Subject: Indoor cycling bike for home use

We sell fitness equipment to households and want our own indoor cycling exercise bike. Our customers train hard in flats, often early or late, so it must be quiet. They want the feel of a studio bike: a flywheel of at least 18 kg that carries the legs round and never lets them coast.

Riders weigh up to 150 kg. Allow 1,500 N on the saddle, 1,500 N on one pedal, 1,000 N on the handlebar grips and 400 N on the end of one grip. Several people share a bike, so saddle and handlebar must each move at least 170 mm in height, in steps of 30 mm or less. The saddle needs at least 60 mm of reach and the handlebar 90 mm, all without tools.

The rider sets the resistance by hand, without steps, from an easy spin to about 300 W at 90 rpm. Normal riding should wear out no brake parts. In an emergency, one push of 100 N must stop the bike from 90 rpm within 4 seconds, at any resistance. It has to pass EN ISO 20957-10, home class.

In use it may take up 1.6 x 0.6 m of floor at any setting. It should weigh no more than 70 kg, and one adult must be able to roll it away. It stands indoors, on uneven floors, and gets sweat on it.

Customers fit their own pedals (9/16 in x 20 threads) and saddles (22.2 mm round pin). They also expect time, speed and pulse on a display that needs no mains socket, a place for a tablet, and a drinks bottle within reach.

We plan 20,000 bikes a year. The factory cost should stay below 240 euros, packed. How and where the parts are made is up to you.

## Design

## What a 150 kg rider does to the bike

The saddle load sets the frame. With the saddle high and fully back, the rider sits about 385 mm behind the crank axle, and the rear feet stand 266 mm behind it. So the load hangs 119 mm outside the feet, and the front must hold the bike down. The flywheel helps: it sits 725 mm ahead of the rear feet.

One pedal with 1,500 N gives 1,500 x 0.17 = 255 N·m at the crank. A 400 N push on one grip end both bends and twists the handlebar.

## A heavy wheel that cannot coast

Inertia grows with the square of the diameter, so the wheel is large: 453 mm across, with a 27 mm rim and a 17 mm web. Rim 7.4 kg, web 13.6 kg, boss 0.3 kg and brake band 0.7 kg make about 22 kg. Its lowest point is 86 mm above the floor, 16 mm over the bottom rail.

A 200 mm pulley drives a 45 mm hub on the wheel: 200 / 45 = 4.4, so 90 rpm at the cranks is 400 rpm at the wheel. There is no freewheel.

| Choice | Taken | Weighed against it | Why that loses |
| --- | --- | --- | --- |
| Drive | Five-rib belt | Chain, 53 and 12 teeth | It fits (214 mm wheel), but is louder and needs oil |
| Flywheel | 453 mm | 350 mm, same mass and proportions | (350/453)² = 60% of the inertia |
| Resistance | Magnets near the rim | Felt pressed on the rim | 300 W of heat goes into a part that wears |
| Post lock | 10 mm pin in a hole | Friction screw alone | 1,427 N / (2 x 0.15) = 4.8 kN of clamp, about 15 N·m on a 50 mm knob |

The wheel's shaft stands still in two slotted plates on the fork legs. Eye bolts draw it forward to tension the belt.

## Braking without touching, and stopping by touching

Five magnets on a curved carrier face a 6.35 mm aluminium band round the iron. The band carries the eddy currents and keeps the magnets away from the iron. A knob on an M10 x 1.5 screw moves the carrier, so the gap runs from 14 mm down to 3.4 mm without steps. I estimate 20 to 345 W at 90 rpm.

The same knob is the emergency stop. Pushing it moves screw, nut and carrier together against a spring. Two pads of hard brake lining reach about 3 mm further in than the magnets. They stay more than 0.4 mm off the cold band at the hardest setting and rub only in a push, which leaves the magnets about 3 mm off the band. As the pads wear, the push goes deeper, until a nut lands on the guide bush with the magnets still 1.4 mm off.

## Posts that slide but do not rattle

Both posts have nine holes at 25 mm, which gives 200 mm. The pin carries 1,500 x cos 18° = 1,427 N, or 18 MPa in shear. Screwing its knob home presses the post against a plastic sleeve and takes out the play. The sleeves are moulded as two halves lying down, so they need no draft along the post and bear over 110 mm.

The saddle slides on a tube through a holder on the seat post. Its stem rises at the front of that tube and is cranked 111 mm back, so the saddle can stand over the holder. The stem is solid 22.2 mm bar: 1,500 N x 196 mm / 1,078 mm³ = 273 MPa, against a yield of 345 for S355 over 16 mm thick.

The handlebar slides on a slotted rail and is held by one clamp lever. The bends of its shoe wedge onto the rail's corners, which keeps the bar from swivelling.

## A frame from few sections

Cost decides here: the frame is stock tube, sawn and welded. One flat oval, 82.6 x 41.3 x 2 mm, serves as seat tube, brace, saddle holder and both stabilisers. The brace carries the seat tube from the main tube. Its nominal bending stress is 1,500 N x 405 mm / 7,355 mm³ = 83 MPa.

| Pieces | Material | Process and what it asks |
| --- | --- | --- |
| Frame tubes, posts, stabilisers | S355 | Saw, cope, drill, MIG weld; masked threads |
| Fork legs, handlebar, loop, stem | S355 | Bend; one radius per piece, straights between bends |
| Brackets, axle plates, shoe | S355 | Press tools; one thickness, round corners |
| Flywheel | Cast iron | Sand cast, then mill rim, boss and bore |
| Brake band | Aluminium 1050 | Roll, weld, mill both faces |
| Pulley | Aluminium A380 | Die cast, turn the grooves |
| Cranks | C45 | Forge with draft, then machine |
| Crank axle | 42CrMo4 | Turn, mill tapers, harden, grind |
| Belt, head and brake covers, knob, console shells | ABS | Injection mould; even walls and draft |
| Sleeves, end caps | PP | Injection mould |

At 20,000 a year, press tools and moulds are shared over enough bikes to replace hand work. Bearings, belt, brake pads, pedals, saddle, locking knobs, magnets, feet, display, electronics and fasteners are bought.

## Putting it together

1. Weld and coat the frame; bolt on the stabilisers with their feet and wheels.
2. Fit the brake screw and slide, and hang the carrier.
3. Fit the right crank bearing and inner belt cover, then the axle with its pulley, the spacer and the left bearing.
4. Set the flywheel in with the belt, push its shaft through and tension the belt. Only then square the magnet carrier to the wheel and clamp it.
5. Fit the brake covers. Set the nuts under the knob, which fix the least gap, then fit knob, outer belt cover, head covers, cranks and pedals.
6. Fit sleeves, posts, saddle, handlebar and console.

## Against the brief

| Target | Verdict |
| --- | --- |
| Flywheel 18 kg, no coasting | Met: about 22 kg, fixed drive |
| Saddle 1,500 N, strength | To be tested: stem 273 MPa, yield 345; local estimate at the brace's root 235 MPa, yield 355 |
| Saddle 1,500 N, tipping | Met: flywheel 156 N·m, plus the other 40 kg taken at the crank axle, 104 N·m, hold the load up to 173 mm behind the feet; the saddle ends about 150 mm behind them |
| Pedal 1,500 N | Met at the crank bearings: 1,500 x 193.1 / 56.2 = 5.2 kN downwards and, from the belt's 255 / 0.1 = 2,550 N, 2,550 x 66.1 / 56.2 = 3.0 kN forwards make 6.0 kN, against about 7.8 kN static rating. Not shown for the axle, cranks and pedals: their stresses must be worked out, then tested |
| Grips 1,000 N, one end 400 N | To be tested: about 230 MPa estimated in the rail, with higher peaks at sharp inside corners |
| Heights 170 mm, steps 30 mm | Met: 200 mm along both posts in steps of 25, which is 190 mm in height |
| Reach 60 and 90 mm | Met: 75 and 105 mm |
| Stepless, to 300 W | Stepless met; power to be tested |
| No brake wear in riding | Met cold, with the carrier and nuts set as above: pads more than 0.4 mm clear. The band's growth alone would close that at 0.4 / (226.5 x 0.000023) = 77 K, so heat and runout are to be measured at 300 W; if they use up the gap, the stop sleeve must be longer |
| Stop within 4 s at 100 N | To be tested; estimate 3 s |
| EN ISO 20957-10, quietness | To be tested |
| Floor 1.6 x 0.6 m | Met: about 1.42 x 0.54 m with saddle high and back, handlebar low and forward |
| 70 kg, rolled by one adult | Mass met: about 62 kg. It rolls on two front wheels when tipped about 20°; handling to be tested |
| Uneven floor | Met: four screw feet, each 2 mm in and 5 mm out, level up to 7 mm |
| Sweat | To be tested: coated or plated steel, only blackened in the drive |
| Pedal thread, saddle pin | Met: 9/16 in x 20, 22.2 mm |
| Display, tablet, bottle | Tablet ledge (18.5 mm behind its lip) and bottle cradle (76 mm troughs, 73 mm bottle) met. Time, speed and pulse still need the processor's program and a test with it; display, speed sensor, pulse pads, processor and pulse amplifier are there. I estimate 1 mA for the processor, 0.2 for the amplifier and 0.3 for display and switches, so two AAA cells last 1,000 mAh / 1.5 mA = about 670 hours of riding |
| 240 euros | Not costed; served by shared stock tube, press tools, a sand-cast wheel and standard bearings. Parts, labour and packing have yet to be priced |

The load on one pedal sets the crank bearings: a 6304 on each side, 52 mm across, in a shell of 57 mm tube. The 42 mm 6004 would take 6.2 kN against a static rating of about 5.0 kN, and its races would dent. The belt is set to at most 1,250 N a strand. What the tight strand gains under load the slack one loses, so the two together pull no more than the 2,550 N counted above.

The brake pads need care: they must be renewed before 1 mm has worn off, because at 1.5 mm the emergency stop no longer rubs. Felt would lose that too soon, so they are hard brake lining. Tests must show that they stop the wheel in time, lose less than 1 mm over the bike's life and spare the soft aluminium band.

Several things still hold up the release: the tests of the brake pads, for the rider's safety; the processor's program, because the display shows nothing without it; the other sums and tests left open in the table, EN ISO 20957-10 among them; and the costing.

design.py (build123d, millimetres) builds the pieces and their assembly, and ends with product, the parts list, where each made piece names the folder of its shop programs. Its other words: bodies: what moves as one, the first standing still; joins: how the copies of a body hold; joints: a tree, each at 0 in the pose drawn; stops: copies that meet at the end of a range; couples: gears, screws, belts and cables; followers: pushed along until they touch; springs: their two ends; cables: drawn only; order: each copy with the way it comes from, and how far; show: about six seconds of the product at work; in_place: wound, tied or threaded where it sits; carries: the load of its use; yearly: how many are made in a year; spec: the ratings, loads, sizes and flows of such a product. Part 1 of 4:

FILE: design.py
"""Indoor cycling exercise bike. x points forward, the rider's right is -y, the crank axle stands over x = 0."""
from math import cos, radians, sin, sqrt, tan

from build123d import *


LOW, HIGH = (Align.CENTER, Align.CENTER, Align.MIN), (Align.CENTER, Align.CENTER, Align.MAX)
CUT, KEEP = Mode.SUBTRACT, Mode.INTERSECT
FLIP, ABOUT = Rot(180, 0, 0), Rot(0, 180, 0)
TO_X, TO_RIGHT = Rot(0, 90, 0), Rot(90, 0, 0)  # turn a piece's z forward, or to the rider's right


def lean(x, z, angle):
    """A place on the middle plane whose z leans back by angle."""
    return Location((x, 0, z), (0, -angle, 0))


def point(place, x=0, y=0, z=0):
    return tuple((place * Pos(x, y, z)).position)


def way(place, x=0, y=0, z=0):
    return tuple((place * Pos(x, y, z)).position - place.position)


def hole(at, along, d, depth, **more):
    return dict(at=at, along=along, d=d, depth=depth, **more)


def hole_from(piece, other, at, along, d, depth):
    """A hole in a piece, given in the axes of another."""
    seen = piece.inverse() * other
    return hole(point(seen, *at), way(seen, *along), d, depth)


def plane_from(piece, other, at, normal):
    seen = piece.inverse() * other
    return Plane(point(seen, *at), z_dir=way(seen, *normal))


X, Y, Z, BACK, RIGHT, DOWN = (1, 0, 0), (0, 1, 0), (0, 0, 1), (-1, 0, 0), (0, -1, 0), (0, 0, -1)

# ---------------------------------------------------------------- Tube sections: wide, deep, wall, corner radius
WALL = 2
MAIN_TUBE = (120.65, 41.275, WALL, 41.275 / 2)
WIDE_TUBE = (82.55, 41.275, WALL, 41.275 / 2)
POST_TUBE = (69.85, 28.575, WALL, 28.575 / 2)
SLIDER_TUBE = (*POST_TUBE[:2], 4, POST_TUBE[3])  # its sides reach the saddle stem, and are welded along it
SLIM_TUBE = (60.325, 28.575, WALL, 28.575 / 2)
HEAD_TUBE, STEM_TUBE = (47.625, 47.625, WALL, 5), (38.1, 38.1, WALL, 4)
RAIL_TUBE = (19.05, 50.8, 4.76, 5)  # a thick wall over the post and beside the slot
BRAKE_TUBE, BRAKE_SLIDE = (22.225, 22.225, 1.3, 2.5), (19.05, 19.05, 1.4, 2)
SIDE_Y = WIDE_TUBE[1] / 2
MAIN_EDGE, WIDE_EDGE = MAIN_TUBE[0] / 2 - SIDE_Y, WIDE_TUBE[0] / 2 - SIDE_Y  # axes of the round edges
COPE, COPE_BACK = 41.5, 16.5  # cutter for a joint on a round edge; the sawn end stands back from its axis

# ---------------------------------------------------------------- Frame
CRANK_Z, WHEEL_X, WHEEL_Z = 302, 459, 313
LEAN, MAIN_RISE, BRACE_RISE, BRAKE_LEAN = 18, 48, 24, 19.5
REAR_X, FRONT_X, BASE_Z, BASE_LENGTH = -266, 628, 46.5, 504
FOOT_Y, REAR_BOLT_Y, FRONT_BOLT_Y = 225, 65, 30
BRACKET_T, BRACKET_R, BRACKET_LENGTH, BRACKET_FLAT, BRACKET_LIP, BRACKET_CORNER = 3.42, 20.7, 170, 35, 36, 6
DECK_Z = BASE_Z + SIDE_Y + BRACKET_T  # top of the brackets and of the bottom rail
SEAT_LENGTH, HEAD_LENGTH, SHELL_D = 239, 235, 57.15
LEG_BACK, LEG_Y, LEG_TOP, LEG_ANGLE, LEG_R = 51, 62, -152, 30, 90
PLATE_T, PLATE_Z, PLATE_HIGH, PLATE_BACK, PLATE_SLOT, PLATE_SCREWS = 4.76, 56.5, 64, -34, (-9, 12.5, 28), [(27, 21), (27, -21)]
EAR_X, EAR_T, EAR_R, EAR_ROUND, EAR_HOLE, EYE_T = 31, 3.04, 11, 10, 6.6, 6
BRACKET_HOLE, BOLT_HOLE = 9, 8.4
ROLLER_X, ROLLER_Y, ROLLER_D, ROLLER_WIDE, FORK_T, FORK_HIGH = 37, 180, 50, 23, 2.66, 30

WORLD = Location()
MAIN = lean(0, CRANK_Z, MAIN_RISE - 90)
SEAT, HEAD = lean(-190.5, 622, LEAN), lean(401, 917, LEAN)  # the mouths of the two tubes
BRACE = MAIN * Pos(0, 0, 116) * Rot(0, MAIN_RISE + BRACE_RISE - 180, 0)
BRAKE = lean(WHEEL_X, WHEEL_Z, BRAKE_LEAN)
DIAMOND = HEAD * Rot(0, 0, 45)  # square tubes stand corner forward
LEGS = HEAD * Pos(-LEG_BACK, 0, 0)
SPINE = Pos(0, 0, DECK_Z - SLIM_TUBE[1] / 2) * TO_X * Rot(0, 0, 90)
REAR, FRONT = (Pos(x, 0, BASE_Z) * TO_RIGHT for x in (REAR_X, FRONT_X))
FEET = [Pos(x, s * FOOT_Y, 0) for x in (REAR_X, FRONT_X) for s in (-1, 1)]
AXLE, HUB = Pos(0, 0, CRANK_Z) * TO_RIGHT, Pos(WHEEL_X, 0, WHEEL_Z) * TO_RIGHT  # z points to the rider's right
COVER_SCREW = (-45, -250)  # head covers, on the fork legs
LEG_SIDE = LEG_Y + SLIM_TUBE[1] / 2
LEG_REAR = (HEAD.inverse() * HUB).position.X * -1 - LEG_BACK - SLIM_TUBE[0] / 2  # from the wheel's axis to the legs
NOSE_X = LEG_REAR / cos(radians(LEAN))

# ---------------------------------------------------------------- Posts
PITCH, HEIGHTS, REACHES, PIN_HOLE, PIN_PULL = 25, 9, 4, 10.8, 8
SEAT_PIN, HEAD_PIN, SLIDER_PIN = -18, -37, -80
BOSS_D, BOSS_TOP, BOSS_TAP, BOSS_PITCH, BOSS_HOLE = 22.225, 22.5, 16, 1.5, 17  # M16 x 1.5 for the spring-pin knobs
SEAT_RISE, SLIDER_TILT, HOLDER_ENDS, SLIDER_ENDS, POST_INSIDE = 332, 2.5, (-101, 62), (-209, 105), 110
STEM_D, STEM_R, STEM_HIGH, STEM_TOP, SADDLE_X = 22.225, 33.5, 69, 138, -6  # 7/8 in saddle stem
BAR_RISE, RAIL_TILT, RAIL_ENDS, RAIL_SLOT, BAR_X = 276, 4.5, (-29, 185), (55, 160, 10.5), 127
COLLAR, SEAT_COLLAR = 3, 10
SLEEVE_PLAY, SLEEVE_SLIP, SLIDER_SLEEVE = 0.15, 0.05, 40
BARB, BARB_D, BARB_BACK, CATCH_HOLE = 0.8, 5.4, 7, 6  # a barb on each plug snaps into a hole in its tube
TICK_WIDE, TICK_DEEP, SEAT_TICK, HEAD_TICK, SLIDER_TICK = 2.4, 0.5, 36, 16, 12
POST_APEX = POST_TUBE[0] / 2
STEM_APEX = STEM_TUBE[0] / sqrt(2) - STEM_TUBE[3] * (sqrt(2) - 1)

CARRIAGE = SEAT * Pos(0, 0, SEAT_RISE) * Rot(0, LEAN - SLIDER_TILT, 0)
SLIDER = CARRIAGE * TO_X
RAIL_BED = HEAD * Pos(0, 0, BAR_RISE) * Rot(0, LEAN - RAIL_TILT, 0)
RAIL = RAIL_BED * Pos(0, 0, RAIL_TUBE[0] / 2) * TO_X
PINS = [SEAT * Pos(POST_APEX, 0, SEAT_PIN) * TO_X, SLIDER * Pos(POST_APEX, 0, SLIDER_PIN) * TO_X, HEAD * Pos(STEM_APEX, 0, HEAD_PIN) * TO_X]

# ---------------------------------------------------------------- Handlebar
SHOE_T, SHOE_LONG, SHOE_X, SHOE_INSIDE, SHOE_DEEP, BLOCK = 3.04, 66, 10, 51.6, 16, (57.15, 19.05)
SHOE_BEND = 6.5  # wider than the rail's corners, which wedge into the bends, so that the clamped shoe cannot swivel
SHOE_LIFT = (nest := SHOE_BEND - RAIL_TUBE[3]) - sqrt(nest ** 2 - (nest - (SHOE_INSIDE - RAIL_TUBE[1]) / 2) ** 2)
BAR_D, BAR_R, BAR_Y, BAR_FLAT, BAR_DROP, BAR_REACH, HORN, HORN_RISE = 28.575, 95, 253, 45, 46, 215, 117, 32.5
GRIP_D = 35  # over the dip coat
LOOP_LEG, LOOP_START, STRAP_T, STRAP_WIDE, PAD_X = 52, 6.5, 1.52, 38, 141
CRADLE_T, CRADLE_LONG, CRADLE_Y, CRADLE_R, CRADLE_BEND, CRADLE_LIP, CRADLE_RISE = 1.52, 140, 68, 38, 8, 10, 34
CRADLE_SLOT, CRADLE_WINDOW, STOP_HIGH = (25, 105, 8, 60), (68, 100, 34, 5), 36
SUPPORT_T, SUPPORT_WIDE, SUPPORT_END, CONSOLE_RISE = 4.76, 60, 12, 40
STAY_X, STAY_WIDE, STAY_T = 126, 40, 3.04  # ties the cradle's front to the console plate
WASHER_D, WASHER_T, WASHER_HOLE, STUD = 45, 6.35, 10.5, 40  # the clamp lever's washer and stud

RAIL_TOP = RAIL_BED * Pos(BAR_X, 0, RAIL_TUBE[0] + SHOE_LIFT)
BAR = RAIL_TOP * Pos(0, 0, SHOE_T + BLOCK[1] + BAR_D / 2)
LOOP = BAR * Pos(0, 0, -BAR_DROP * (BAR_R - BAR_FLAT) / (BAR_Y - BAR_FLAT)) * Rot(0, RAIL_TILT, 0)
LOOP_NOSE = LOOP * Pos(LOOP_LEG + BAR_R, 0, 0)
CRADLE = LOOP_NOSE * Rot(0, -CRADLE_RISE, 0) * Pos(BAR_D / 2, 0, -CRADLE_R - CRADLE_T / 2)
CONSOLE_AT = (140, 0, 47)
CONSOLE = LOOP_NOSE * Rot(0, -CONSOLE_RISE, 0) * Pos(CONSOLE_AT)
HALF_BAR = [(0, BAR_FLAT, 0), (0, BAR_Y, -BAR_DROP), (BAR_REACH, BAR_Y, -BAR_DROP),
            (BAR_REACH + HORN * cos(radians(HORN_RISE)), BAR_Y, HORN * sin(radians(HORN_RISE)) - BAR_DROP)]
BAR_PATH = [(x, -y, z) for x, y, z in HALF_BAR[::-1]] + HALF_BAR
PADS = [BAR * Pos(PAD_X, s * BAR_Y, -BAR_DROP) for s in (-1, 1)]

# ---------------------------------------------------------------- Console: z = 0 is its face
SKIN, BACK_SKIN, BUSH_HOLE = 2.5, 3.5, 10
CONSOLE_SIZE, CONSOLE_SEAM, CONSOLE_BACK = (246, 160, 24), -12, -34
POD, POD_X, POD_HIGH, DIAL_X, DIAL_D, BUTTON_D, BUTTONS = (66, 124, 10), -77, 9, -73, 38, 15, [(-87, -43), (-87, 43)]
LEDGE_X, LEDGE_WIDE, LEDGE_HIGH, LEDGE_LIP = -42, 134, 22, 30
WINDOW, WINDOW_X, WINDOW_T, DISPLAY, DISPLAY_X = (136, 136, 14), 45, 1, (123, 70), 43
BOARD, BOARD_X, BOARD_Z, BOARD_T, BOARD_HOLE, PLUG_X, PLUG_PITCH = (216, 110, 4), 3, -11, 1.6, 3.2, -50, 12
DISPLAY_PINS = 60  # a row of pins through the board at each end of the glass
PROCESSOR_AT, PULSE_AT = (9, -33), (9, 33)  # on the board's underside, beside the cells
BOARD_SCREWS = [(x, s * y) for x, y in [(-97, 26), (-35, 47), (100, 47)] for s in (-1, 1)]
SHELL_SCREWS = [(x, y) for x in (-98, 98) for y in (-64, 64)]
MOUNT_SCREWS = [(x, y) for x in (-85, -35) for y in (-10, 10)]
CELL_X, CELL_Y, HATCH, LID, LID_T, LID_SCREW = 62, 5.75, (60, 36, 4), (88, 44, 6), 2, 37
LID_SCREWS, LID_INSERT = [(CELL_X + s * LID_SCREW, 0) for s in (-1, 1)], (3, 4, 6)  # brass inserts M3: thread, outside, length

# ---------------------------------------------------------------- Drive: z is measured to the right of the middle plane
BIG_BEARING, SMALL_BEARING = (20, 52, 15, 30.3), (12, 28, 8, 17.1)  # 6304 and 6001: bore, outside, width, inner ring
CRANK_SPACER, HUB_SPACER, LONG_SPACER, SHORT_SPACER, INNER_SPACER = (25.4, 2.6), (15.875, 1.8), 41.2, 7.5, 56.1
SHELL_Z, SHELL_WALL, SHELL_SEAT, SHELL_LEAD = LONG_SPACER / 2 + BIG_BEARING[2], 6.35, BIG_BEARING[1] - 0.02, 1
SHELL_RELIEF = (52.2, 1.3)  # the reamer runs out in it
SPIDER_Z, SPIDER_T, SPIDER_R, SPIDER_EYE, SPIDER_WAIST = SHELL_Z + SHORT_SPACER, 4.5, 45, 11.5, 27
SPIDER_HOLES = [(SPIDER_R * cos(radians(a)), SPIDER_R * sin(radians(a))) for a in (45, 135, 225, 315)]
CRANK_IN, CRANK_SEAT, CRANK_OUT, AXLE_END = 60, 80, 94, 91.5
SQUARE, SQUARE_D, TAPER, DRAW_ROOM, RUN_OUT = 14, 18.6, 2, 2, 6.35  # square taper, 2 degrees a side, with room for the nut to draw the crank up
CRANK_LONG, CRANK_LEVELS, PEDAL_Z, PEDAL_TAP, PEDAL_PITCH, CAP_D = 170, (86, 98), 105, 14.29, 1.27, 23  # pedal thread 9/16 in x 20
PULLEY_D, PULLEY_FACES, PULLEY_WEB, PULLEY_RIM, PULLEY_BORE = 200, (25, 50), 4, 6, 62
REGISTER = (SPIDER_R + SPIDER_EYE + 0.05, 60, 2.5)  # a ring on the web centres the pulley on the spider's tips: inner and outer radius, height
BELT_Z, RIBS, RIB_PITCH, GROOVE_DEEP, GROOVE_ROOT, BELT_BACK = 38, 5, 3.56, 3, 0.8, 2  # PK section, 40 degrees
GROOVES = [BELT_Z + RIB_PITCH * (k - RIBS // 2) for k in range(RIBS)]
GROOVE_TOP = GROOVE_ROOT + 2 * GROOVE_DEEP * tan(radians(20))
WHEEL_D, WHEEL_WIDE, WHEEL_INSIDE, WHEEL_WEB, WHEEL_BOSS, WHEEL_BORE = 453, 27, 381, 17, 58, 36
BAND_T, BAND_GLUE, BAND_EDGE = 6.35, 0.05, 1  # the aluminium band carries the eddy currents and keeps the magnets away from the iron
IRON_R = WHEEL_D / 2 - BAND_T - BAND_GLUE
BAND_PINS = [Rot(0, 0, a) * Pos(WHEEL_D / 2, 0, 0) * TO_X for a in (60, 180, 300)]  # pin the band to the iron
WHEEL_HOLES = [hole((44 * cos(radians(a)), 44 * sin(radians(a)), WHEEL_WEB / 2), DOWN, 6.6, 20) for a in (0, 120, 240)]  # hold the casting on the mill
HUB_D, HUB_BORE, HUB_RIGHT, SHAFT_END = 45, 24, 50.5, 83  # the least drum for a PK belt; the hub is a piece of its own
AXLE_WASHER = 2.5  # ISO 7089 M12, on both sides of each slotted plate
SPACER_END = PLATE_Z - AXLE_WASHER
HUB_LEFT = HUB_RIGHT - INNER_SPACER - 2 * SMALL_BEARING[2]
SENSOR_AT, LEAD_IN, LEAD_OUT, POST_OUTLET, BAR_OUTLET, PAD_OUTLET = (47, 52), (28, 72), 570, 254, 33, 116  # the leads run inside the tubes
LEAD_HOLE, SMALL_HOLE = 12, 8  # the larger passes a lead with its plug on

# ---------------------------------------------------------------- Belt covers: origin on the crank axle, z = 0 where they meet
GUARD_WALL, GUARD_R, GUARD_SIDE, GUARD_FACE, GUARD_BEVEL = 3, 155, 35, 48, 15
GUARD_TOP, GUARD_LOW, GUARD_NOSE = [(275, 121), (560, 61)], (560, -30), 2
DISC, DISC_HIGH, DISH, DISH_Z = (116.5, 107.5), 4.5, (68, 56), 39
GUARD_WINDOW, RECESS_X, RECESS_R, RECESS_SLOT = [(141, 70), (372, 44), (372, -14), (141, -76)], 440, 48, 28
GUARD_SCREWS, TOWER, GUARD_LIP = [(-132, 0), (34, -128), (215, 110), (215, -92)], 22, (4, 2, 10)
BEARING_SCREWS = [(0, s * 42) for s in (-1, 1)]  # along the main tube
SLIDING_SCREWS = [(t * cos(radians(MAIN_RISE)), t * sin(radians(MAIN_RISE))) for t in (-125, 125)]
BACK_SCREWS, GROWTH_SLOT = SLIDING_SCREWS + [SENSOR_AT], (7, 4.6)  # the sensor's screw fixes the inner cover, which grows along the other two's slots
WAVE_WASHER = 0.5  # DIN 137 M4, pressed flat under each nose screw; it follows the cover as that creeps
GUARD = AXLE * Pos(0, 0, SIDE_Y + SKIN)
RECESS_Z, HUB_Y = PLATE_Z + PLATE_T - SIDE_Y - SKIN, WHEEL_Z - CRANK_Z

# ---------------------------------------------------------------- Brake: z is the distance from the wheel's axis
BRAKE_ENDS, BUSH_LONG, OIL_HOLE, NUT_LONG, PIN_Z, KNOB_Z, ROD_TOP = (280, 469), 16, 458, 16, 288, 497, 519
CARRIER_R, CARRIER_T, CARRIER_WIDE, CARRIER_ANGLE, MAGNET, MAGNET_STEP = 234.5, 3.04, 40, 22, (20, 28, 3), 6
LINING_T, LINING_ANGLE, LINING_HALF = 6, 18.3, 2.45  # the brake pads: thickness, place and half length in degrees
LINING_R = CARRIER_R - LINING_T
LINING_NEAR = LINING_R * cos(radians(LINING_ANGLE - LINING_HALF))
TOUCH = LINING_NEAR - sqrt(LINING_NEAR ** 2 - LINING_R ** 2 + WHEEL_D ** 2 / 4)  # the push that lays new pads on the band
BRAKE_UP, BRAKE_DOWN, ROD_PITCH, ROD_HEAD, PLUG = 9, 1.6, 1.5, (16, 5), (15.875, 10, 4)  # screwed fully down, the pads are still 0.4 off the band
STOP_SLEEVE, OVERTRAVEL, TAKE_UP = (14.287, 2), 2, 3  # the sleeve ends the screw's travel and leaves the push its own; TAKE_UP follows a tensioned wheel
PUSH = BRAKE_DOWN + OVERTRAVEL  # with worn pads the jam nut lands on the bush at every setting, the magnets 1.4 off the band
LUG, LUG_TOP, SLIDE_FOOT = (12.7, 15.875), 255, 242  # the carrier is swivelled square to the wheel on its lug, then clamped
LOCK_WASHER = (6.5, 10.8, 1.8)  # a wedge-locking pair under the carrier's screw: bore, outside, thickness
NUT_Z = BRAKE_ENDS[1] - NUT_LONG
ROD_Z = NUT_Z - BRAKE_UP
PLUG_Z = ROD_Z - ROD_HEAD[1] - PLUG[1]
SLIDE_ENDS = (SLIDE_FOOT, PLUG_Z + PLUG[1] - PLUG[2])
SLIDE_SLOT = (PIN_Z - BRAKE_UP - 3, PIN_Z + PUSH + TAKE_UP + 3, 5.5)
SEAT_WIDE, SEAT_LONG, SPRING_D, SPRING_WIRE = 15.875, 12, 15, 2  # the seat is square, so the slide lines its hole up with the tube's
PIN_PLAY = 0.6  # the spring pin is tight in the brake tube only; the spring holds its seat down on it
SPRING_Z = PIN_Z + SEAT_LONG / 2
SHROUD_WIDE, SHROUD_R, SHROUD_SCREWS, SLIDE_SCREW = 26, 231.8, [(-50, 250), (50, 250)], 249
SHROUD_TOP = [(103, 222), (86, 239), (66, 266), (45, 266), (36, 253), (24, 253), (21, 262)]
KNOB_D, KNOB_BAND, KNOB_TOP = 60, 18, 35
JAM_Z, KNOB_SEAT = BRAKE_ENDS[1] + BUSH_LONG + PUSH - KNOB_Z, 5  # two jammed nuts carry the knob and set the least gap

# ---------------------------------------------------------------- Head covers: height, then the creases from back to front
COWL_ROWS = [(-275, (-100, 83), (-20, 83), (5, 68), (52, 24)), (-220, (-100, 77), (-25, 80), (4, 63), (52, 24)), (-150, (-100, 33), (-33, 57), (2, 51), (44, 18)),
             (-102, (-84, 12), (-36, 32), (1, 42), (37, 12)), (-72, (-53, 6), (-35, 16), (0, 40), (34, 9)), (-42, (-38, 4), (-32, 9), (0, 40), (34, 9))]
COWL_JOIN, COWL_CHIN, LOUVRES = (41, -211), [(5, -245), (70, -208)], [(27, -141), (29, -160), (31, -179)]


# ================================================================ Common shapes
def bore(holes):
    """Cuts holes in the part that is being built."""
    for h in holes:
        with Locations(Plane(h["at"], z_dir=h["along"])):
            Cylinder(h["d"] / 2, h["depth"], align=LOW, mode=CUT)


def outline(section, inset=0):
    wide, deep, _, r = section
    with BuildSketch() as sketch:
        if r == deep / 2:
            SlotOverall(wide - 2 * inset, deep - 2 * inset)
        else:
            RectangleRounded(wide - 2 * inset, deep - 2 * inset, max(r - inset, 0.3))
    return sketch.sketch


def tube(section, start, end, holes=()):
    """A length of tube along z; an end is a height, or the plane of a mitre that faces up."""
    with BuildPart() as part:
        with BuildSketch():
            add(outline(section))
            add(outline(section, section[2]), mode=CUT)
        extrude(amount=1200, both=True)
        for cut, keep in (start, Keep.TOP), (end, Keep.BOTTOM):
            split(bisect_by=cut if isinstance(cut, Plane) else Plane.XY.offset(cut), keep=keep)
        bore(holes)
    return part.part


def turned(*profile, radius=0):
    """A round body from (r, z) corners; radius rounds those off the axis."""
    with BuildPart() as part:
        with BuildSketch(Plane.XZ) as sketch:
            Polygon(*profile, align=None)
            if radius:
                fillet([v for v in sketch.vertices() if v.X > 0.01], radius)
        revolve(axis=Axis.Z)
    return part.part


def ring(inside, outside, low, high):
    return turned((inside / 2, low), (outside / 2, low), (outside / 2, high), (inside / 2, high))

def lofted(*rows, ruled=True):
    """A body through (z, sketch) rows."""
    with BuildPart() as part:
        for z, sketch in rows:
            with BuildSketch(Plane.XY.offset(z)):
                add(sketch)
        loft(ruled=ruled)
    return part.part


def rounded(wide, deep, r, inset=0):
    return outline((wide, deep, 0, r), inset)


def dome(sketch, low, high, draft, radius):
    """A drafted block from low to high whose far edges are rounded."""
    with BuildPart() as part:
        with BuildSketch(Plane.XY.offset(low)):
            add(sketch)
        extrude(amount=abs(high - low), dir=(0, 0, 1 if high > low else -1), taper=draft)
        if radius:
            fillet(part.faces().filter_by(Plane.XY).sort_by(Axis.Z)[-1 if high > low else 0].edges(), radius)
    return part.part


def cone(d, root, tip, draft=1):
    """A boss or core pin, d across at its tip."""
    return turned((0, root), (d / 2 + abs(tip - root) * tan(radians(draft)), root), (d / 2, tip), (0, tip))


def barb(d=BARB_D, high=BARB):
    """A round barb with a ramp toward -z; x points out of the plug's wall."""
    with BuildPart() as part:
        with BuildSketch(Plane.XZ):
            Polygon((-1.2, -d / 2), (-0.2, -d / 2), (high, d / 2 - 1), (high, d / 2), (-1.2, d / 2), align=None)
        extrude(amount=d, both=True)
        Cylinder(d / 2, 5, rotation=(0, 90, 0), mode=KEEP)
    return part.part

def catch(reach, angle=0, aside=0):
    """The place of a barb, on the bore of a tube whose mouth is at z = 0."""
    return Rot(0, 0, angle) * Pos(reach, aside, -BARB_BACK)


def catch_hole(place, d=CATCH_HOLE, reach=4, **more):
    return hole(point(place, reach), way(place, *BACK), d, reach + 3, **more)


def bent(d, wall, corners, radius):
    with BuildPart() as part:
        with BuildLine() as path:
            FilletPolyline(*corners, radius=radius)
        with BuildSketch(Plane(corners[0], z_dir=Vector(corners[1]) - Vector(corners[0]))):
            Circle(d / 2)
            if wall:
                Circle(d / 2 - wall, mode=CUT)
        sweep(path=path.line)
    return part.part


def channel(length, inside, high, t, r, corner):
    """A U of sheet along x that stands on z = 0."""
    with BuildPart() as part:
        with BuildSketch(Plane.YZ), Locations((0, 100)):
            RectangleRounded(inside + 2 * t, 200, r + t)
            RectangleRounded(inside, 200 - 2 * t, r, mode=CUT)
        extrude(amount=length / 2, both=True)
        with BuildSketch(Plane.XZ):
            RectangleRounded(length, 2 * high, corner)
        extrude(amount=inside, both=True, mode=KEEP)
    return part.part


# ================================================================ Frame
MAIN_ENDS = (plane_from(MAIN, WORLD, (0, 0, DECK_Z), Z), plane_from(MAIN, HEAD, (-14, 0, 0), X))
MAIN_HOLES = [hole((0, -30, 0), Y, 57.5, 60), hole((LEAD_IN[0], -30, LEAD_IN[1]), Y, LEAD_HOLE, 15), hole((MAIN_TUBE[0] / 2, 0, LEAD_OUT), BACK, LEAD_HOLE, 8),
              *(hole_from(MAIN, AXLE, (x, y, SIDE_Y), DOWN, 3.4, 8) for x, y in BACK_SCREWS), *(hole((x, SIDE_Y, z), RIGHT, 3.4, 8) for x, z in BEARING_SCREWS)]
MAIN_SOCKETS = [(MAIN.inverse() * DIAMOND, HEAD_TUBE, -HEAD_LENGTH, -50), (MAIN.inverse() * BRAKE, BRAKE_TUBE, 290, 470)]
SOCKET_PLAY = 0.2


def make_main_tube():
    with BuildPart() as part:
        add(tube(MAIN_TUBE, *MAIN_ENDS, MAIN_HOLES))
        for place, section, low, high in MAIN_SOCKETS:
            with BuildSketch(Plane(place).offset(low)):
                add(outline(section, -SOCKET_PLAY))
            extrude(amount=high - low, mode=CUT)
    return part.part


SEAT_HOLES = [hole((50, 0, SEAT_PIN), BACK, BOSS_HOLE, 25), hole((0, -30, SEAT_PIN), Y, 6, 60)]
HEAD_HOLES = [hole_from(DIAMOND, HEAD, (40, 0, HEAD_PIN), BACK, BOSS_HOLE, 25), hole((0, -30, -12), Y, 6, 15)]
# The brace is as wide as the tubes that it joins. Its bore meets their round edges, which leaves a vee for the weld outside
BRACE_COPE = [(0, 9), (7, 11.4), (22, 23.8)]  # out from the brace's flat side, and back from the round edge's axis
BRACE_CUTS = [[plane_from(BRACE, other, (edge + s * back, 0, 0), BACK) for _, back in BRACE_COPE] for other, edge, s in ((MAIN, -MAIN_EDGE, -1), (SEAT, WIDE_EDGE, 1))]
SPINE_ENDS = (REAR_X + WIDE_EDGE + 8, FRONT_X - WIDE_EDGE - 8)
SPINE_HOLES = [hole_from(SPINE, WORLD, (x, -40, BASE_Z), Y, 49.21, 80) for x in (REAR_X + WIDE_EDGE, FRONT_X - WIDE_EDGE)]
BRAKE_HOLES = [hole((-15, 0, PIN_Z), X, 5, 30), hole((-15, 0, OIL_HOLE), X, 4, 10)]


def make_seat_tube():
    return tube(WIDE_TUBE, -SEAT_LENGTH, 0, SEAT_HOLES)


def make_head_tube():
    return tube(HEAD_TUBE, -HEAD_LENGTH, 0, HEAD_HOLES)


def brace_end(cuts):
    """The (x, z) corners of one end, seen from the side."""
    places = [(s * (WIDE_EDGE + out), cut) for s in (-1, 1) for (out, _), cut in list(zip(BRACE_COPE, cuts))[::s]]
    return [(x, (cut.origin - Vector(x, 0, 0)).dot(cut.z_dir) / cut.z_dir.Z) for x, cut in places]


def make_brace():
    lower, upper = map(brace_end, BRACE_CUTS)
    with BuildPart() as part:
        add(tube(WIDE_TUBE, 0, 300))
        with BuildSketch(Plane.XZ):
            Polygon(*lower, *upper[::-1], align=None)
        extrude(amount=WIDE_TUBE[1], both=True, mode=KEEP)
    return part.part


def make_bottom_rail():
    return tube(SLIM_TUBE, *SPINE_ENDS, SPINE_HOLES)


def make_brake_tube():
    return tube(BRAKE_TUBE, *BRAKE_ENDS, BRAKE_HOLES)


LEG_FOOT = plane_from(LEGS, WORLD, (0, 0, DECK_Z), Z)
LEG_LOW = (DECK_Z - LEGS.position.Z) / cos(radians(LEAN)) - 12


def leg_path(side):
    knee, past = LEG_TOP - (LEG_Y - SIDE_Y) / tan(radians(LEG_ANGLE)), 14
    return [(0, side * LEG_Y, LEG_LOW), (0, side * LEG_Y, knee), (0, side * (SIDE_Y - past), LEG_TOP + past / tan(radians(LEG_ANGLE)))]


def leg_holes(side):
    return [hole((COVER_SCREW[0] + LEG_BACK, side * LEG_SIDE, COVER_SCREW[1]), (0, -side, 0), 3.4, 8)]


def make_fork_leg(side):
    with BuildPart() as part:
        with BuildLine() as path:
            FilletPolyline(*leg_path(side), radius=LEG_R)
        with BuildSketch(Plane(leg_path(side)[0])):
            add(outline(SLIM_TUBE))
            add(outline(SLIM_TUBE, WALL), mode=CUT)
        sweep(path=path.line)
        split(bisect_by=Plane((0, side * SIDE_Y, 0), z_dir=(0, side, 0)))
        split(bisect_by=LEG_FOOT)
        bore(leg_holes(side))
    return part.part


def make_bracket(bolt_y):
    """Lies on a stabiliser and wraps its inner edge; drawn upside down."""
    with BuildPart() as part:
        with Locations((0, WIDE_EDGE + BRACKET_R - 100, 0)):
            add(channel(BRACKET_LENGTH, 200, BRACKET_LIP, BRACKET_T, BRACKET_R, BRACKET_CORNER))
        with BuildSketch(), Locations((0, 100 - BRACKET_FLAT)):
            RectangleRounded(BRACKET_LENGTH, 200, BRACKET_CORNER)
        extrude(amount=BRACKET_LIP, mode=KEEP)
        with Locations((-bolt_y, 0), (bolt_y, 0)):
            Hole(BRACKET_HOLE / 2)
    return part.part


def make_crank_shell():
    seat, inside, relief, floor = SHELL_SEAT / 2, SHELL_D / 2 - SHELL_WALL, SHELL_RELIEF[0] / 2, LONG_SPACER / 2
    half = [(inside, floor), (relief, floor), (relief, floor + SHELL_RELIEF[1]), (seat, floor + SHELL_RELIEF[1]),
            (seat, SHELL_Z - SHELL_LEAD), (seat + SHELL_LEAD / 2, SHELL_Z), (SHELL_D / 2, SHELL_Z)]
    return turned(*half, *[(r, -z) for r, z in half[::-1]])


PLATE_CORNERS = [(PLATE_BACK, PLATE_HIGH / 2), (PLATE_BACK, -PLATE_HIGH / 2),
                 *((NOSE_X - y * tan(radians(LEAN)), y) for y in (-PLATE_HIGH / 2, PLATE_HIGH / 2))]
PLATE_ROUND = 20
PLATE_HOLES = [hole((x, y, PLATE_T), DOWN, 4, PLATE_T, tap=0.7) for x, y in PLATE_SCREWS]


def make_axle_plate():
    with BuildPart() as part:
        with BuildSketch() as sketch:
            Polygon(*PLATE_CORNERS, align=None)
            fillet(sketch.vertices().group_by(Axis.X)[0], PLATE_ROUND)
            with Locations((PLATE_SLOT[0] + 50, 0)):
                SlotCenterToCenter(100, PLATE_SLOT[1], mode=CUT)
            with Locations((EAR_X + EAR_T + 50, 0)):  # room for a spanner at the tension nut
                RectangleRounded(100, PLATE_SLOT[2], 3, mode=CUT)
        extrude(amount=PLATE_T)
        bore(PLATE_HOLES)
    return part.part


EAR_CORNERS = [(s * x, y) for s, rows in ((1, 1), (-1, -1)) for x, y in
               [(PLATE_SLOT[1] / 2 - 0.1, -EYE_T / 2 - PLATE_T), (PLATE_SLOT[1] / 2 - 0.1, -EYE_T / 2), (EAR_R, -EYE_T / 2), (EAR_R, EAR_R)][::rows]]


def make_tension_ear():
    """Bridges the axle plate's slot; the eye bolt pulls against it."""
    with BuildPart() as part:
        with BuildSketch() as sketch:
            Polygon(*EAR_CORNERS, align=None)
            fillet(sketch.vertices().group_by(Axis.Y)[-1], EAR_ROUND)
            Circle(EAR_HOLE / 2, mode=CUT)
        extrude(amount=EAR_T)
    return part.part


BOSS_THREAD = hole((0, 0, BOSS_TOP), DOWN, BOSS_TAP, 30, tap=BOSS_PITCH)
OVAL_BOSS_LOW, CORNER_BOSS_LOW = 3, -4
BOSS_COPE = hole((-20, 0, WIDE_EDGE - POST_APEX), X, COPE, 40)
BOSS_VEE = HEAD_TUBE[0] / sqrt(2) - STEM_APEX + 0.05


def make_oval_boss():
    with BuildPart() as part:
        add(ring(0, BOSS_D, OVAL_BOSS_LOW, BOSS_TOP))
        bore([BOSS_THREAD, BOSS_COPE])
    return part.part


def make_corner_boss():
    with BuildPart() as part:
        add(ring(0, BOSS_D, CORNER_BOSS_LOW, BOSS_TOP))
        with BuildSketch(Plane.YZ):
            Polygon((0, BOSS_VEE), (-20, BOSS_VEE - 20), (20, BOSS_VEE - 20), align=None)
        extrude(amount=BOSS_D, both=True, mode=CUT)
        bore([BOSS_THREAD])
    return part.part


# ================================================================ Stabilisers
NECK = 9  # square holes for DIN 603 carriage bolts
BOLT_SLEEVE, BOLT_SLEEVE_LONG = (15.875, 1.8), WIDE_TUBE[1] - WALL  # takes the bolt's clamp across the hollow tube
BASE_ENDS = [side * Pos(0, 0, BASE_LENGTH / 2) for side in (WORLD, ABOUT)]
BASE_CATCH = catch(SIDE_Y - WALL, -90)


def base_holes(bolt_y):
    holes = [hole((0, k * SIDE_Y, s * y), (0, -k, 0), d, 10) for s in (-1, 1) for y, d, k in ((bolt_y, NECK, -1), (bolt_y, 16, 1), (FOOT_Y, 11, -1))]
    return holes + [catch_hole(end * BASE_CATCH) for end in BASE_ENDS]


def make_stabiliser(bolt_y):
    with BuildPart() as part:
        add(tube(WIDE_TUBE, -BASE_LENGTH / 2, BASE_LENGTH / 2, base_holes(bolt_y)))
        with Locations((0, -SIDE_Y, -bolt_y), (0, -SIDE_Y, bolt_y)):
            Box(NECK, 10, NECK, mode=CUT)
    return part.part


CAP_PLUG, CAP_GRIP, CAP_BAND, DRAFT = 12, 0.04, 2.8, 0.6  # a short band takes out a plug's play; the rest has draft
RAIL_CATCH, POST_CATCH = catch(RAIL_TUBE[0] / 2 - RAIL_TUBE[2], aside=14), catch(STEM_TUBE[0] / 2 - WALL, 90)
STOP_SCREW = catch(POST_APEX - SLIDER_TUBE[2])  # pins the slider's cap and ends its forward travel
BASE_CAP, RAIL_CAP, SLIDER_CAP = (WIDE_TUBE, 18, (42, 23), BASE_CATCH), (RAIL_TUBE, 3, (17, 48), RAIL_CATCH), (SLIDER_TUBE, 14, (28, 14))
SLIDER_CAP_HOLES = [catch_hole(STOP_SCREW, 4.5)]
POST_CAP, POST_CAP_HOLES = (STEM_TUBE, 3, (36, 36), POST_CATCH), [hole((0, 0, 0), Z, SMALL_HOLE, 4)]  # holds the lead's socket at the post's foot


def plug(section, length, draft):
    """What goes into a tube, below z = 0."""
    with BuildPart() as part:
        with BuildSketch():
            add(outline(section, section[2] - CAP_GRIP))
        extrude(amount=-CAP_BAND)
        extrude(part.faces().sort_by(Axis.Z)[0], amount=length - CAP_BAND, taper=draft)
    return part.part


def cap_dome(section, high, crown, inset):
    """A tube cap's dome over z = 0, which narrows to the crown."""
    wide, deep, _, r = section
    sizes = [(z * high, wide + f * (crown[0] - wide), deep + f * (crown[1] - deep)) for z, f in ((0, 0), (0.5, 0.22), (0.85, 0.62), (1, 1))]
    return lofted(*((z, rounded(w, d, d / 2 if r == deep / 2 else r, inset)) for z, w, d in sizes), ruled=inset > 1)


def make_tube_cap(section, high, crown, barb_at=None, holes=()):
    inset = section[2] + 1.8
    with BuildPart() as part:
        add(cap_dome(section, high, crown, 0.2))
        add(plug(section, CAP_PLUG, 2))
        add(cap_dome(section, high - 2.2, crown, inset), mode=CUT)
        add(lofted((0, outline(section, inset)), (-CAP_PLUG, outline(section, inset - 0.2))), mode=CUT)
        if barb_at:
            add(barb_at * barb())
        bore(holes)
    return part.part


FORK_INSIDE, FORK_LONG, FORK_BEND, FORK_CORNER, FORK_PILOT = ROLLER_WIDE + 1, ROLLER_X + 13, 2.7, 13, 6


def make_wheel_fork():
    with BuildPart() as part:
        add(channel(FORK_HIGH, FORK_INSIDE, FORK_LONG, FORK_T, FORK_BEND, FORK_CORNER))
        bore([hole((0, -20, ROLLER_X), Y, BOLT_HOLE, 40), hole((0, 0, 0), Z, FORK_PILOT, 5)])
    return part.part


def make_transport_wheel():
    r, w = ROLLER_D / 2, ROLLER_WIDE / 2
    half = [(4.2, 0), (4.3, w), (7, w), (7.3, 1.5), (r - 4, 1.5), (r - 3.6, w - 1), (r - 1.8, w - 1), (r - 0.5, w - 3), (r, 0)]
    return turned(*half, *[(x, -z) for x, z in half[-2:0:-1]])


# ================================================================ Seat post and slider
SEAT_SLEEVE = (WIDE_TUBE, POST_TUBE, 0, SEAT_PIN, SEAT_COLLAR, 2.5)  # tube, post, their turn, the pin's height, the collar's height and overhang
HEAD_SLEEVE = (HEAD_TUBE, STEM_TUBE, 45, HEAD_PIN, COLLAR, 1)
SLIDER_SLEEVE_HOLES, SLEEVE_CATCH = [hole((50, 0, HOLDER_ENDS[0] - SLIDER_PIN), BACK, BOSS_HOLE, 100)], catch(SIDE_Y - WALL, 90)
HOLDER_MOUTHS = [Pos(0, 0, z) * side for z, side in zip(HOLDER_ENDS, (ABOUT, WORLD))]


def half_length(section, turn, inset, low, high):
    """The half over z = 0 of a section, from y = low to high; its ends have draft."""
    with BuildPart() as part:
        with BuildSketch(Plane.XZ):
            add(outline(section, inset), rotation=turn)
        extrude(amount=2 * POST_INSIDE, both=True)
        with BuildSketch(Plane.YZ), Locations(((low + high) / 2, 0)):
            Trapezoid(high - low, 40, 90 - DRAFT, align=(Align.CENTER, Align.MIN))
        extrude(amount=50, both=True, mode=KEEP)
    return part.part


def sleeve_core(outer, post, turn, pin, collar, overhang):
    """The bore, a groove that cores out a high collar, and notches for the pin's body, which keeps the sleeve in."""
    with BuildPart() as part:
        add(half_length(post, turn, -SLEEVE_PLAY, -POST_INSIDE - 2, collar + 2))
        if collar > 2 * COLLAR:
            add(half_length(outer, turn, COLLAR - overhang, COLLAR, collar - COLLAR))
        with Locations((0, pin)):
            Cylinder(BOSS_HOLE / 2, outer[0] + 20, rotation=(0, 90, 0))
    return part.part


def make_post_sleeve(outer, post, turn, pin, collar, overhang):
    # one of two like halves: moulded lying down, it needs no draft along the tube and bears from end to end
    with BuildPart() as part:
        add(half_length(outer, turn, -overhang, 0, collar))
        fillet([edge for edge in part.faces().sort_by(Axis.Y)[-1].edges() if edge.center().Z > 0.01], 1.5)
        add(half_length(outer, turn, outer[2] + SLEEVE_SLIP, -POST_INSIDE, COLLAR / 2))
        add(sleeve_core(outer, post, turn, pin, collar, overhang), mode=CUT)
    return part.part


def make_slider_sleeve(holes=SLIDER_SLEEVE_HOLES):
    """The slider runs in two of these, one in each mouth of its holder."""
    mouth, foot = outline(POST_TUBE, -SLEEVE_PLAY), outline(POST_TUBE, -SLEEVE_PLAY - SLIDER_SLEEVE * tan(radians(DRAFT)))
    with BuildPart() as part:
        add(dome(outline(WIDE_TUBE, -1), 0, COLLAR, 3, 1.5))
        add(plug(WIDE_TUBE, SLIDER_SLEEVE, DRAFT))
        add(lofted((COLLAR, mouth), (0, mouth), (-SLIDER_SLEEVE, foot)), mode=CUT)
        add(SLEEVE_CATCH * barb())
        bore(holes)
    return part.part


SEAT_POST_ENDS = (-POST_INSIDE, plane_from(SEAT, SLIDER, (WIDE_EDGE + COPE_BACK, 0, 0), BACK))
SEAT_POST_HOLES = [hole_from(SEAT, SLIDER, (WIDE_EDGE, 0, -50), Z, COPE, 120),
                   *(hole((POST_APEX, 0, SEAT_PIN + k * PITCH), BACK, PIN_HOLE, 10) for k in range(HEIGHTS))]
SEAT_TICKS = [SEAT_COLLAR + 3 + k * PITCH for k in range(HEIGHTS)]
HEAD_TICKS = [COLLAR + 3 + k * PITCH for k in range(HEIGHTS)]


def ticks(section, heights, long):
    """Height marks on the right face of a post."""
    with BuildPart() as marks:
        with Locations([Location((0, TICK_DEEP - TICK_WIDE / 2 - section[1] / 2, z), (0, 90, 0)) for z in heights]):
            Cylinder(TICK_WIDE / 2, long - TICK_WIDE)
            with Locations((0, 0, (long - TICK_WIDE) / 2), (0, 0, (TICK_WIDE - long) / 2)):
                Sphere(TICK_WIDE / 2)
    return marks.part


def make_seat_post():
    with BuildPart() as part:
        add(tube(POST_TUBE, *SEAT_POST_ENDS, SEAT_POST_HOLES))
        add(ticks(POST_TUBE, SEAT_TICKS, SEAT_TICK), mode=CUT)
    return part.part


HOLDER_HOLES = [hole((50, 0, SLIDER_PIN), BACK, BOSS_HOLE, 30), *(catch_hole(mouth * SLEEVE_CATCH, 6.2) for mouth in HOLDER_MOUTHS)]
SLIDER_TAIL = Pos(0, 0, SLIDER_ENDS[0]) * FLIP
SLIDER_HOLES = [hole((-40, 0, SLIDER_ENDS[1]), X, STEM_D, 80), catch_hole(SLIDER_TAIL * STOP_SCREW, 4, tap=0.7),
                *(hole((POST_APEX, 0, SLIDER_PIN - k * PITCH), BACK, PIN_HOLE, 10) for k in range(REACHES))]
SLIDER_TICKS = [HOLDER_ENDS[1] + COLLAR + 7 - k * PITCH for k in range(REACHES)]
STEM_PATH = [(SLIDER_ENDS[1], 0, -POST_APEX - 2), (SLIDER_ENDS[1], 0, STEM_HIGH), (SADDLE_X, 0, STEM_HIGH), (SADDLE_X, 0, STEM_TOP)]


def make_slider_holder():
    return tube(WIDE_TUBE, *HOLDER_ENDS, HOLDER_HOLES)


def make_slider():
    with BuildPart() as part:
        add(tube(SLIDER_TUBE, *SLIDER_ENDS, SLIDER_HOLES))
        add(ticks(SLIDER_TUBE, SLIDER_TICKS, SLIDER_TICK), mode=CUT)
    return part.part


def make_saddle_stem():
    return bent(STEM_D, 0, STEM_PATH, STEM_R)


# ================================================================ Handlebar
BAR_POST_ENDS = (-POST_INSIDE, plane_from(DIAMOND, RAIL_BED, (0, 0, 0), Z))
BAR_POST_HOLES = [hole_from(DIAMOND, HEAD, (STEM_APEX, 0, HEAD_PIN + k * PITCH), BACK, PIN_HOLE, 14) for k in range(HEIGHTS)]
POST_FOOT, RAIL_MOUTHS = Pos(0, 0, -POST_INSIDE) * ABOUT, [Pos(0, 0, z) * side for z, side in zip(RAIL_ENDS, (FLIP, WORLD))]
BAR_POST_HOLES += [catch_hole(POST_FOOT * POST_CATCH), hole((STEM_TUBE[0] / 2, 0, POST_OUTLET), BACK, LEAD_HOLE, 8)]
RAIL_HOLES = [catch_hole(mouth * RAIL_CATCH, reach=6) for mouth in RAIL_MOUTHS]

HORN_ENDS, HORN_CATCH = [Pos(end) * Rot(0, 90 - HORN_RISE, 0) for end in (BAR_PATH[0], BAR_PATH[-1])], catch(BAR_D / 2 - WALL)
PAD_HOLES = [hole((x, s * BAR_Y, GRIP_D / 2 + 1 - BAR_DROP), DOWN, d, 10) for s in (-1, 1) for x, d in ((PAD_X, 10), (PAD_OUTLET, SMALL_HOLE))]
BAR_HOLES = PAD_HOLES + [hole((PAD_X, s * BAR_Y, -BAR_D / 2 - BAR_DROP), Z, 4.5, 6) for s in (-1, 1)]

BAR_HOLES += [hole((BAR_D / 2, BAR_OUTLET, 0), BACK, SMALL_HOLE, 6), *(catch_hole(end * HORN_CATCH) for end in HORN_ENDS)]
LOOP_HOLES = [hole_from(LOOP, BAR, Vector(0, s * BAR_FLAT, 0) + 15 * along, along, 29, 75)
              for s in (-1, 1) for along in [Vector(0, s * (BAR_Y - BAR_FLAT), -BAR_DROP).normalized()]]
BLOCK_HOLES = [hole((-BLOCK[1] / 2, 0, 0), X, 10, BLOCK[1], tap=1.5)]
BLOCK_ENDS = (SHOE_X - SHOE_LONG / 2, SHOE_X + SHOE_LONG / 2)


def make_handlebar_post():
    with BuildPart() as part:
        add(tube(STEM_TUBE, *BAR_POST_ENDS, BAR_POST_HOLES))
        add(ticks(STEM_TUBE, HEAD_TICKS, HEAD_TICK), mode=CUT)
    return part.part


def slot(start, end, wide):
    """A slot along z, through a tube from front to back."""
    with BuildPart() as part:
        with BuildSketch(Plane.YZ), Locations((0, (start + end) / 2)):
            SlotCenterToCenter(end - start, wide, rotation=90)
        extrude(amount=30, both=True)
    return part.part


def make_handlebar_rail():
    with BuildPart() as part:
        add(tube(RAIL_TUBE, *RAIL_ENDS, RAIL_HOLES))
        add(slot(*RAIL_SLOT), mode=CUT)
    return part.part


SHOE_CORNER, SHOE_HOLE = 3, 11


def make_handlebar_shoe():
    with BuildPart() as part:
        add(channel(SHOE_LONG, SHOE_INSIDE, SHOE_DEEP, SHOE_T, SHOE_BEND, SHOE_CORNER))
        with Locations((-SHOE_X, 0)):
            Hole(SHOE_HOLE / 2)
    return part.part


def make_handlebar_block():
    with BuildPart() as part:
        with BuildSketch(Plane.XY.offset(BLOCK_ENDS[0])):
            RectangleRounded(BLOCK[1], BLOCK[0], 2)
        extrude(amount=SHOE_LONG)
        bore(BLOCK_HOLES)
    return part.part


def make_handlebar():
    with BuildPart() as part:
        add(bent(BAR_D, WALL, BAR_PATH, BAR_R))
        bore(BAR_HOLES)
    return part.part


def loop_body(d, wall, start):
    with BuildPart() as part:
        with BuildLine() as path:
            leg = Line((start, -BAR_R), (LOOP_LEG, -BAR_R))
            arc = JernArc(leg @ 1, leg % 1, BAR_R, 180)
            Line(arc @ 1, (start, BAR_R))
        with BuildSketch(Plane(leg @ 0, z_dir=X, x_dir=Y)):
            Circle(d / 2)
            if wall:
                Circle(d / 2 - wall, mode=CUT)
        sweep(path=path.line)
    return part.part


def make_handlebar_loop():
    with BuildPart() as part:
        add(loop_body(BAR_D, WALL, LOOP_START))
        bore(LOOP_HOLES)
    return part.part


STRAP_R = BAR_D / 2 + 0.04


def make_handlebar_strap():
    with BuildPart() as part:
        with BuildSketch(Plane.YZ):
            with BuildLine():
                leg = Line((-BAR_D / 2, STRAP_T / 2), (0, STRAP_T / 2))
                arc = JernArc(leg @ 1, leg % 1, STRAP_R + STRAP_T / 2, 180)
                Line(arc @ 1, arc @ 1 - Vector(BAR_D / 2, 0))
            trace(line_width=STRAP_T)
        extrude(amount=STRAP_WIDE / 2, both=True)
    return part.part


SUPPORT_START = 11.7 - CONSOLE_AT[0]
SUPPORT_CORNERS = [(SUPPORT_END, SUPPORT_WIDE / 2), *((SUPPORT_START - back, k * SUPPORT_WIDE / 4) for k, back in ((2, 1.5), (1, 0.3), (-1, 0.3), (-2, 1.5))),
                   (SUPPORT_END, -SUPPORT_WIDE / 2)]
SUPPORT_HOLES = [(*at, 5.5) for at in MOUNT_SCREWS] + [(-60, 0, 16)]
SUPPORT_ROUND, SUPPORT = 8, CONSOLE * Pos(0, 0, CONSOLE_BACK - SUPPORT_T)


def make_console_plate():
    with BuildPart() as part:
        with BuildSketch() as sketch:
            Polygon(*SUPPORT_CORNERS, align=None)
            fillet(sketch.vertices().group_by(Axis.X)[-1], SUPPORT_ROUND)
        extrude(amount=SUPPORT_T)
        bore([hole((x, y, 0), Z, d, SUPPORT_T) for x, y, d in SUPPORT_HOLES])
    return part.part


HUMP = CRADLE_Y - CRADLE_R - CRADLE_T - CRADLE_BEND  # half the flat between the troughs


def make_bottle_cradle():
    mid = CRADLE_T / 2
    with BuildPart() as part:
        with BuildSketch(Plane.YZ):
            with BuildLine():
                flat = Line((0, CRADLE_R + mid), (HUMP, CRADLE_R + mid))
                corner = JernArc(flat @ 1, flat % 1, CRADLE_BEND + mid, -90)
                side = Line(corner @ 1, (CRADLE_Y - CRADLE_R - mid, 0))
                trough = JernArc(side @ 1, side % 1, CRADLE_R + mid, 180)
                Line(trough @ 1, trough @ 1 + Vector(0, CRADLE_LIP))
            trace(line_width=CRADLE_T)
            mirror(about=Plane.YZ)
        extrude(amount=CRADLE_LONG)
        with BuildSketch(Plane.XY.offset(CRADLE_R - 1)), Locations((CRADLE_WINDOW[0], 0)):  # lets the screwdriver at the console
            RectangleRounded(*CRADLE_WINDOW[1:])
        extrude(amount=5, mode=CUT)
        lips = part.edges().filter_by(Axis.Y).filter_by(lambda e: abs(e.center().Z - CRADLE_LIP) < 0.01).group_by(Axis.X)[-1]
        fillet(lips, CRADLE_LIP - 0.1)
        start, end, wide, angle = CRADLE_SLOT
        for s in (-1, 1):
            with Locations(Location((0, s * CRADLE_Y, 0), (s * angle, 0, 0))), Locations(Pos((start + end) / 2, 0, -CRADLE_R)):
                add(dome(rounded(end - start, wide, wide / 2), 3, -4, 0, 0), mode=CUT)
    return part.part


STOP_WIDE, STOP_ROUND = 2 * (CRADLE_Y + CRADLE_R + CRADLE_T), (30, 3)


def make_bottle_stop():
    with BuildPart() as part:
        with BuildSketch() as sketch:
            Rectangle(STOP_WIDE, STOP_HIGH, align=(Align.CENTER, Align.MIN))
            fillet(sketch.vertices().group_by(Axis.Y)[0], STOP_ROUND[0])
            fillet(sketch.vertices().group_by(Axis.Y)[-1], STOP_ROUND[1])
        extrude(amount=CRADLE_T)
    return part.part


STAY = CRADLE * Location(Plane((STAY_X, 0, CRADLE_R + CRADLE_T), Y, X))
STAY_HIGH = (CONSOLE_BACK - SUPPORT_T - point(CONSOLE.inverse() * STAY)[2]) / cos(radians(CONSOLE_RISE - CRADLE_RISE))


def make_cradle_stay():
    with BuildPart() as part:
        with BuildSketch():
            RectangleRounded(STAY_WIDE, STAY_HIGH, 2, align=(Align.CENTER, Align.MIN))
        extrude(amount=STAY_T)
    return part.part


def saddled(r, wide, edge):
    """The room that a strap of radius r takes over the bar, down to the block."""
    with BuildPart() as part:
        with BuildSketch(Plane.XZ), Locations((0, -BAR_D)):
            SlotCenterToCenter(2 * BAR_D, 2 * r, rotation=90)
        extrude(amount=wide / 2, both=True)
        if edge:
            fillet(part.faces().filter_by(Plane.XZ).edges(), edge)
        split(bisect_by=Plane.XY.offset(-BAR_D / 2))
    return part.part


def make_grip():
    """The soft coat that bar, loop and strap take on when the welded handlebar is dipped."""
    coat, seen = (GRIP_D - BAR_D) / 2, BAR.inverse()
    with BuildPart() as part:
        add(bent(GRIP_D, 0, BAR_PATH, BAR_R))
        add(seen * LOOP * loop_body(GRIP_D - 0.5, 0, 0))
        add(saddled(STRAP_R + STRAP_T + coat, STRAP_WIDE + 2 * coat, 1))
        add(bent(BAR_D, 0, BAR_PATH, BAR_R), mode=CUT)
        add(seen * LOOP * loop_body(BAR_D + 0.04, 0, 0), mode=CUT)
        add(saddled(STRAP_R + STRAP_T, STRAP_WIDE, 0), mode=CUT)
        with Locations((0, 0, -BAR_D / 2)):
            Box(SHOE_LONG, BLOCK[0], BLOCK[1], align=HIGH, mode=CUT)
        add(seen * SUPPORT * make_console_plate(), mode=CUT)
        add(seen * CRADLE * make_bottle_cradle(), mode=CUT)
        bore([*PAD_HOLES, *(hole((PAD_X, s * BAR_Y, -GRIP_D / 2 - BAR_DROP), Z, 10, 6) for s in (-1, 1)), hole((GRIP_D / 2, BAR_OUTLET, 0), BACK, 12, 6)])
    return part.part


def make_clamp_washer():
    return ring(WASHER_HOLE, WASHER_D, 0, WASHER_T)


def make_bar_plug():
    r, grip = GRIP_D / 2, BAR_D / 2 - WALL + CAP_GRIP
    with BuildPart() as part:
        add(turned((0, 5), (r - 5, 3.5), (r - 1, 2), (r, 0), (grip, 0), (grip, -CAP_BAND), (grip - 0.2, -CAP_PLUG), (grip - 1.7, -CAP_PLUG), (grip - 2, 1), (grip - 3, 1.9), (0, 2.8)))
        add(HORN_CATCH * barb())
    return part.part


# ================================================================ Drive
AXLE_COLLAR, COLLAR_ENDS, AXLE_THREAD = 22, (52, 55), (-SPIDER_Z + 2, -54)
SQUARE_END, SQUARE_ROOT, TAPER_GRIP = CRANK_SEAT - DRAW_ROOM, CRANK_IN - DRAW_ROOM, 0.04
AXLE_SEAT, SPIDER_SEAT = BIG_BEARING[0] + 0.01, 20.5
STUD_RELIEF = (8, 2.5)  # diameter and width; the M10 x 1.25 thread runs out in it, so the crank nut turns freely down to the shoulder
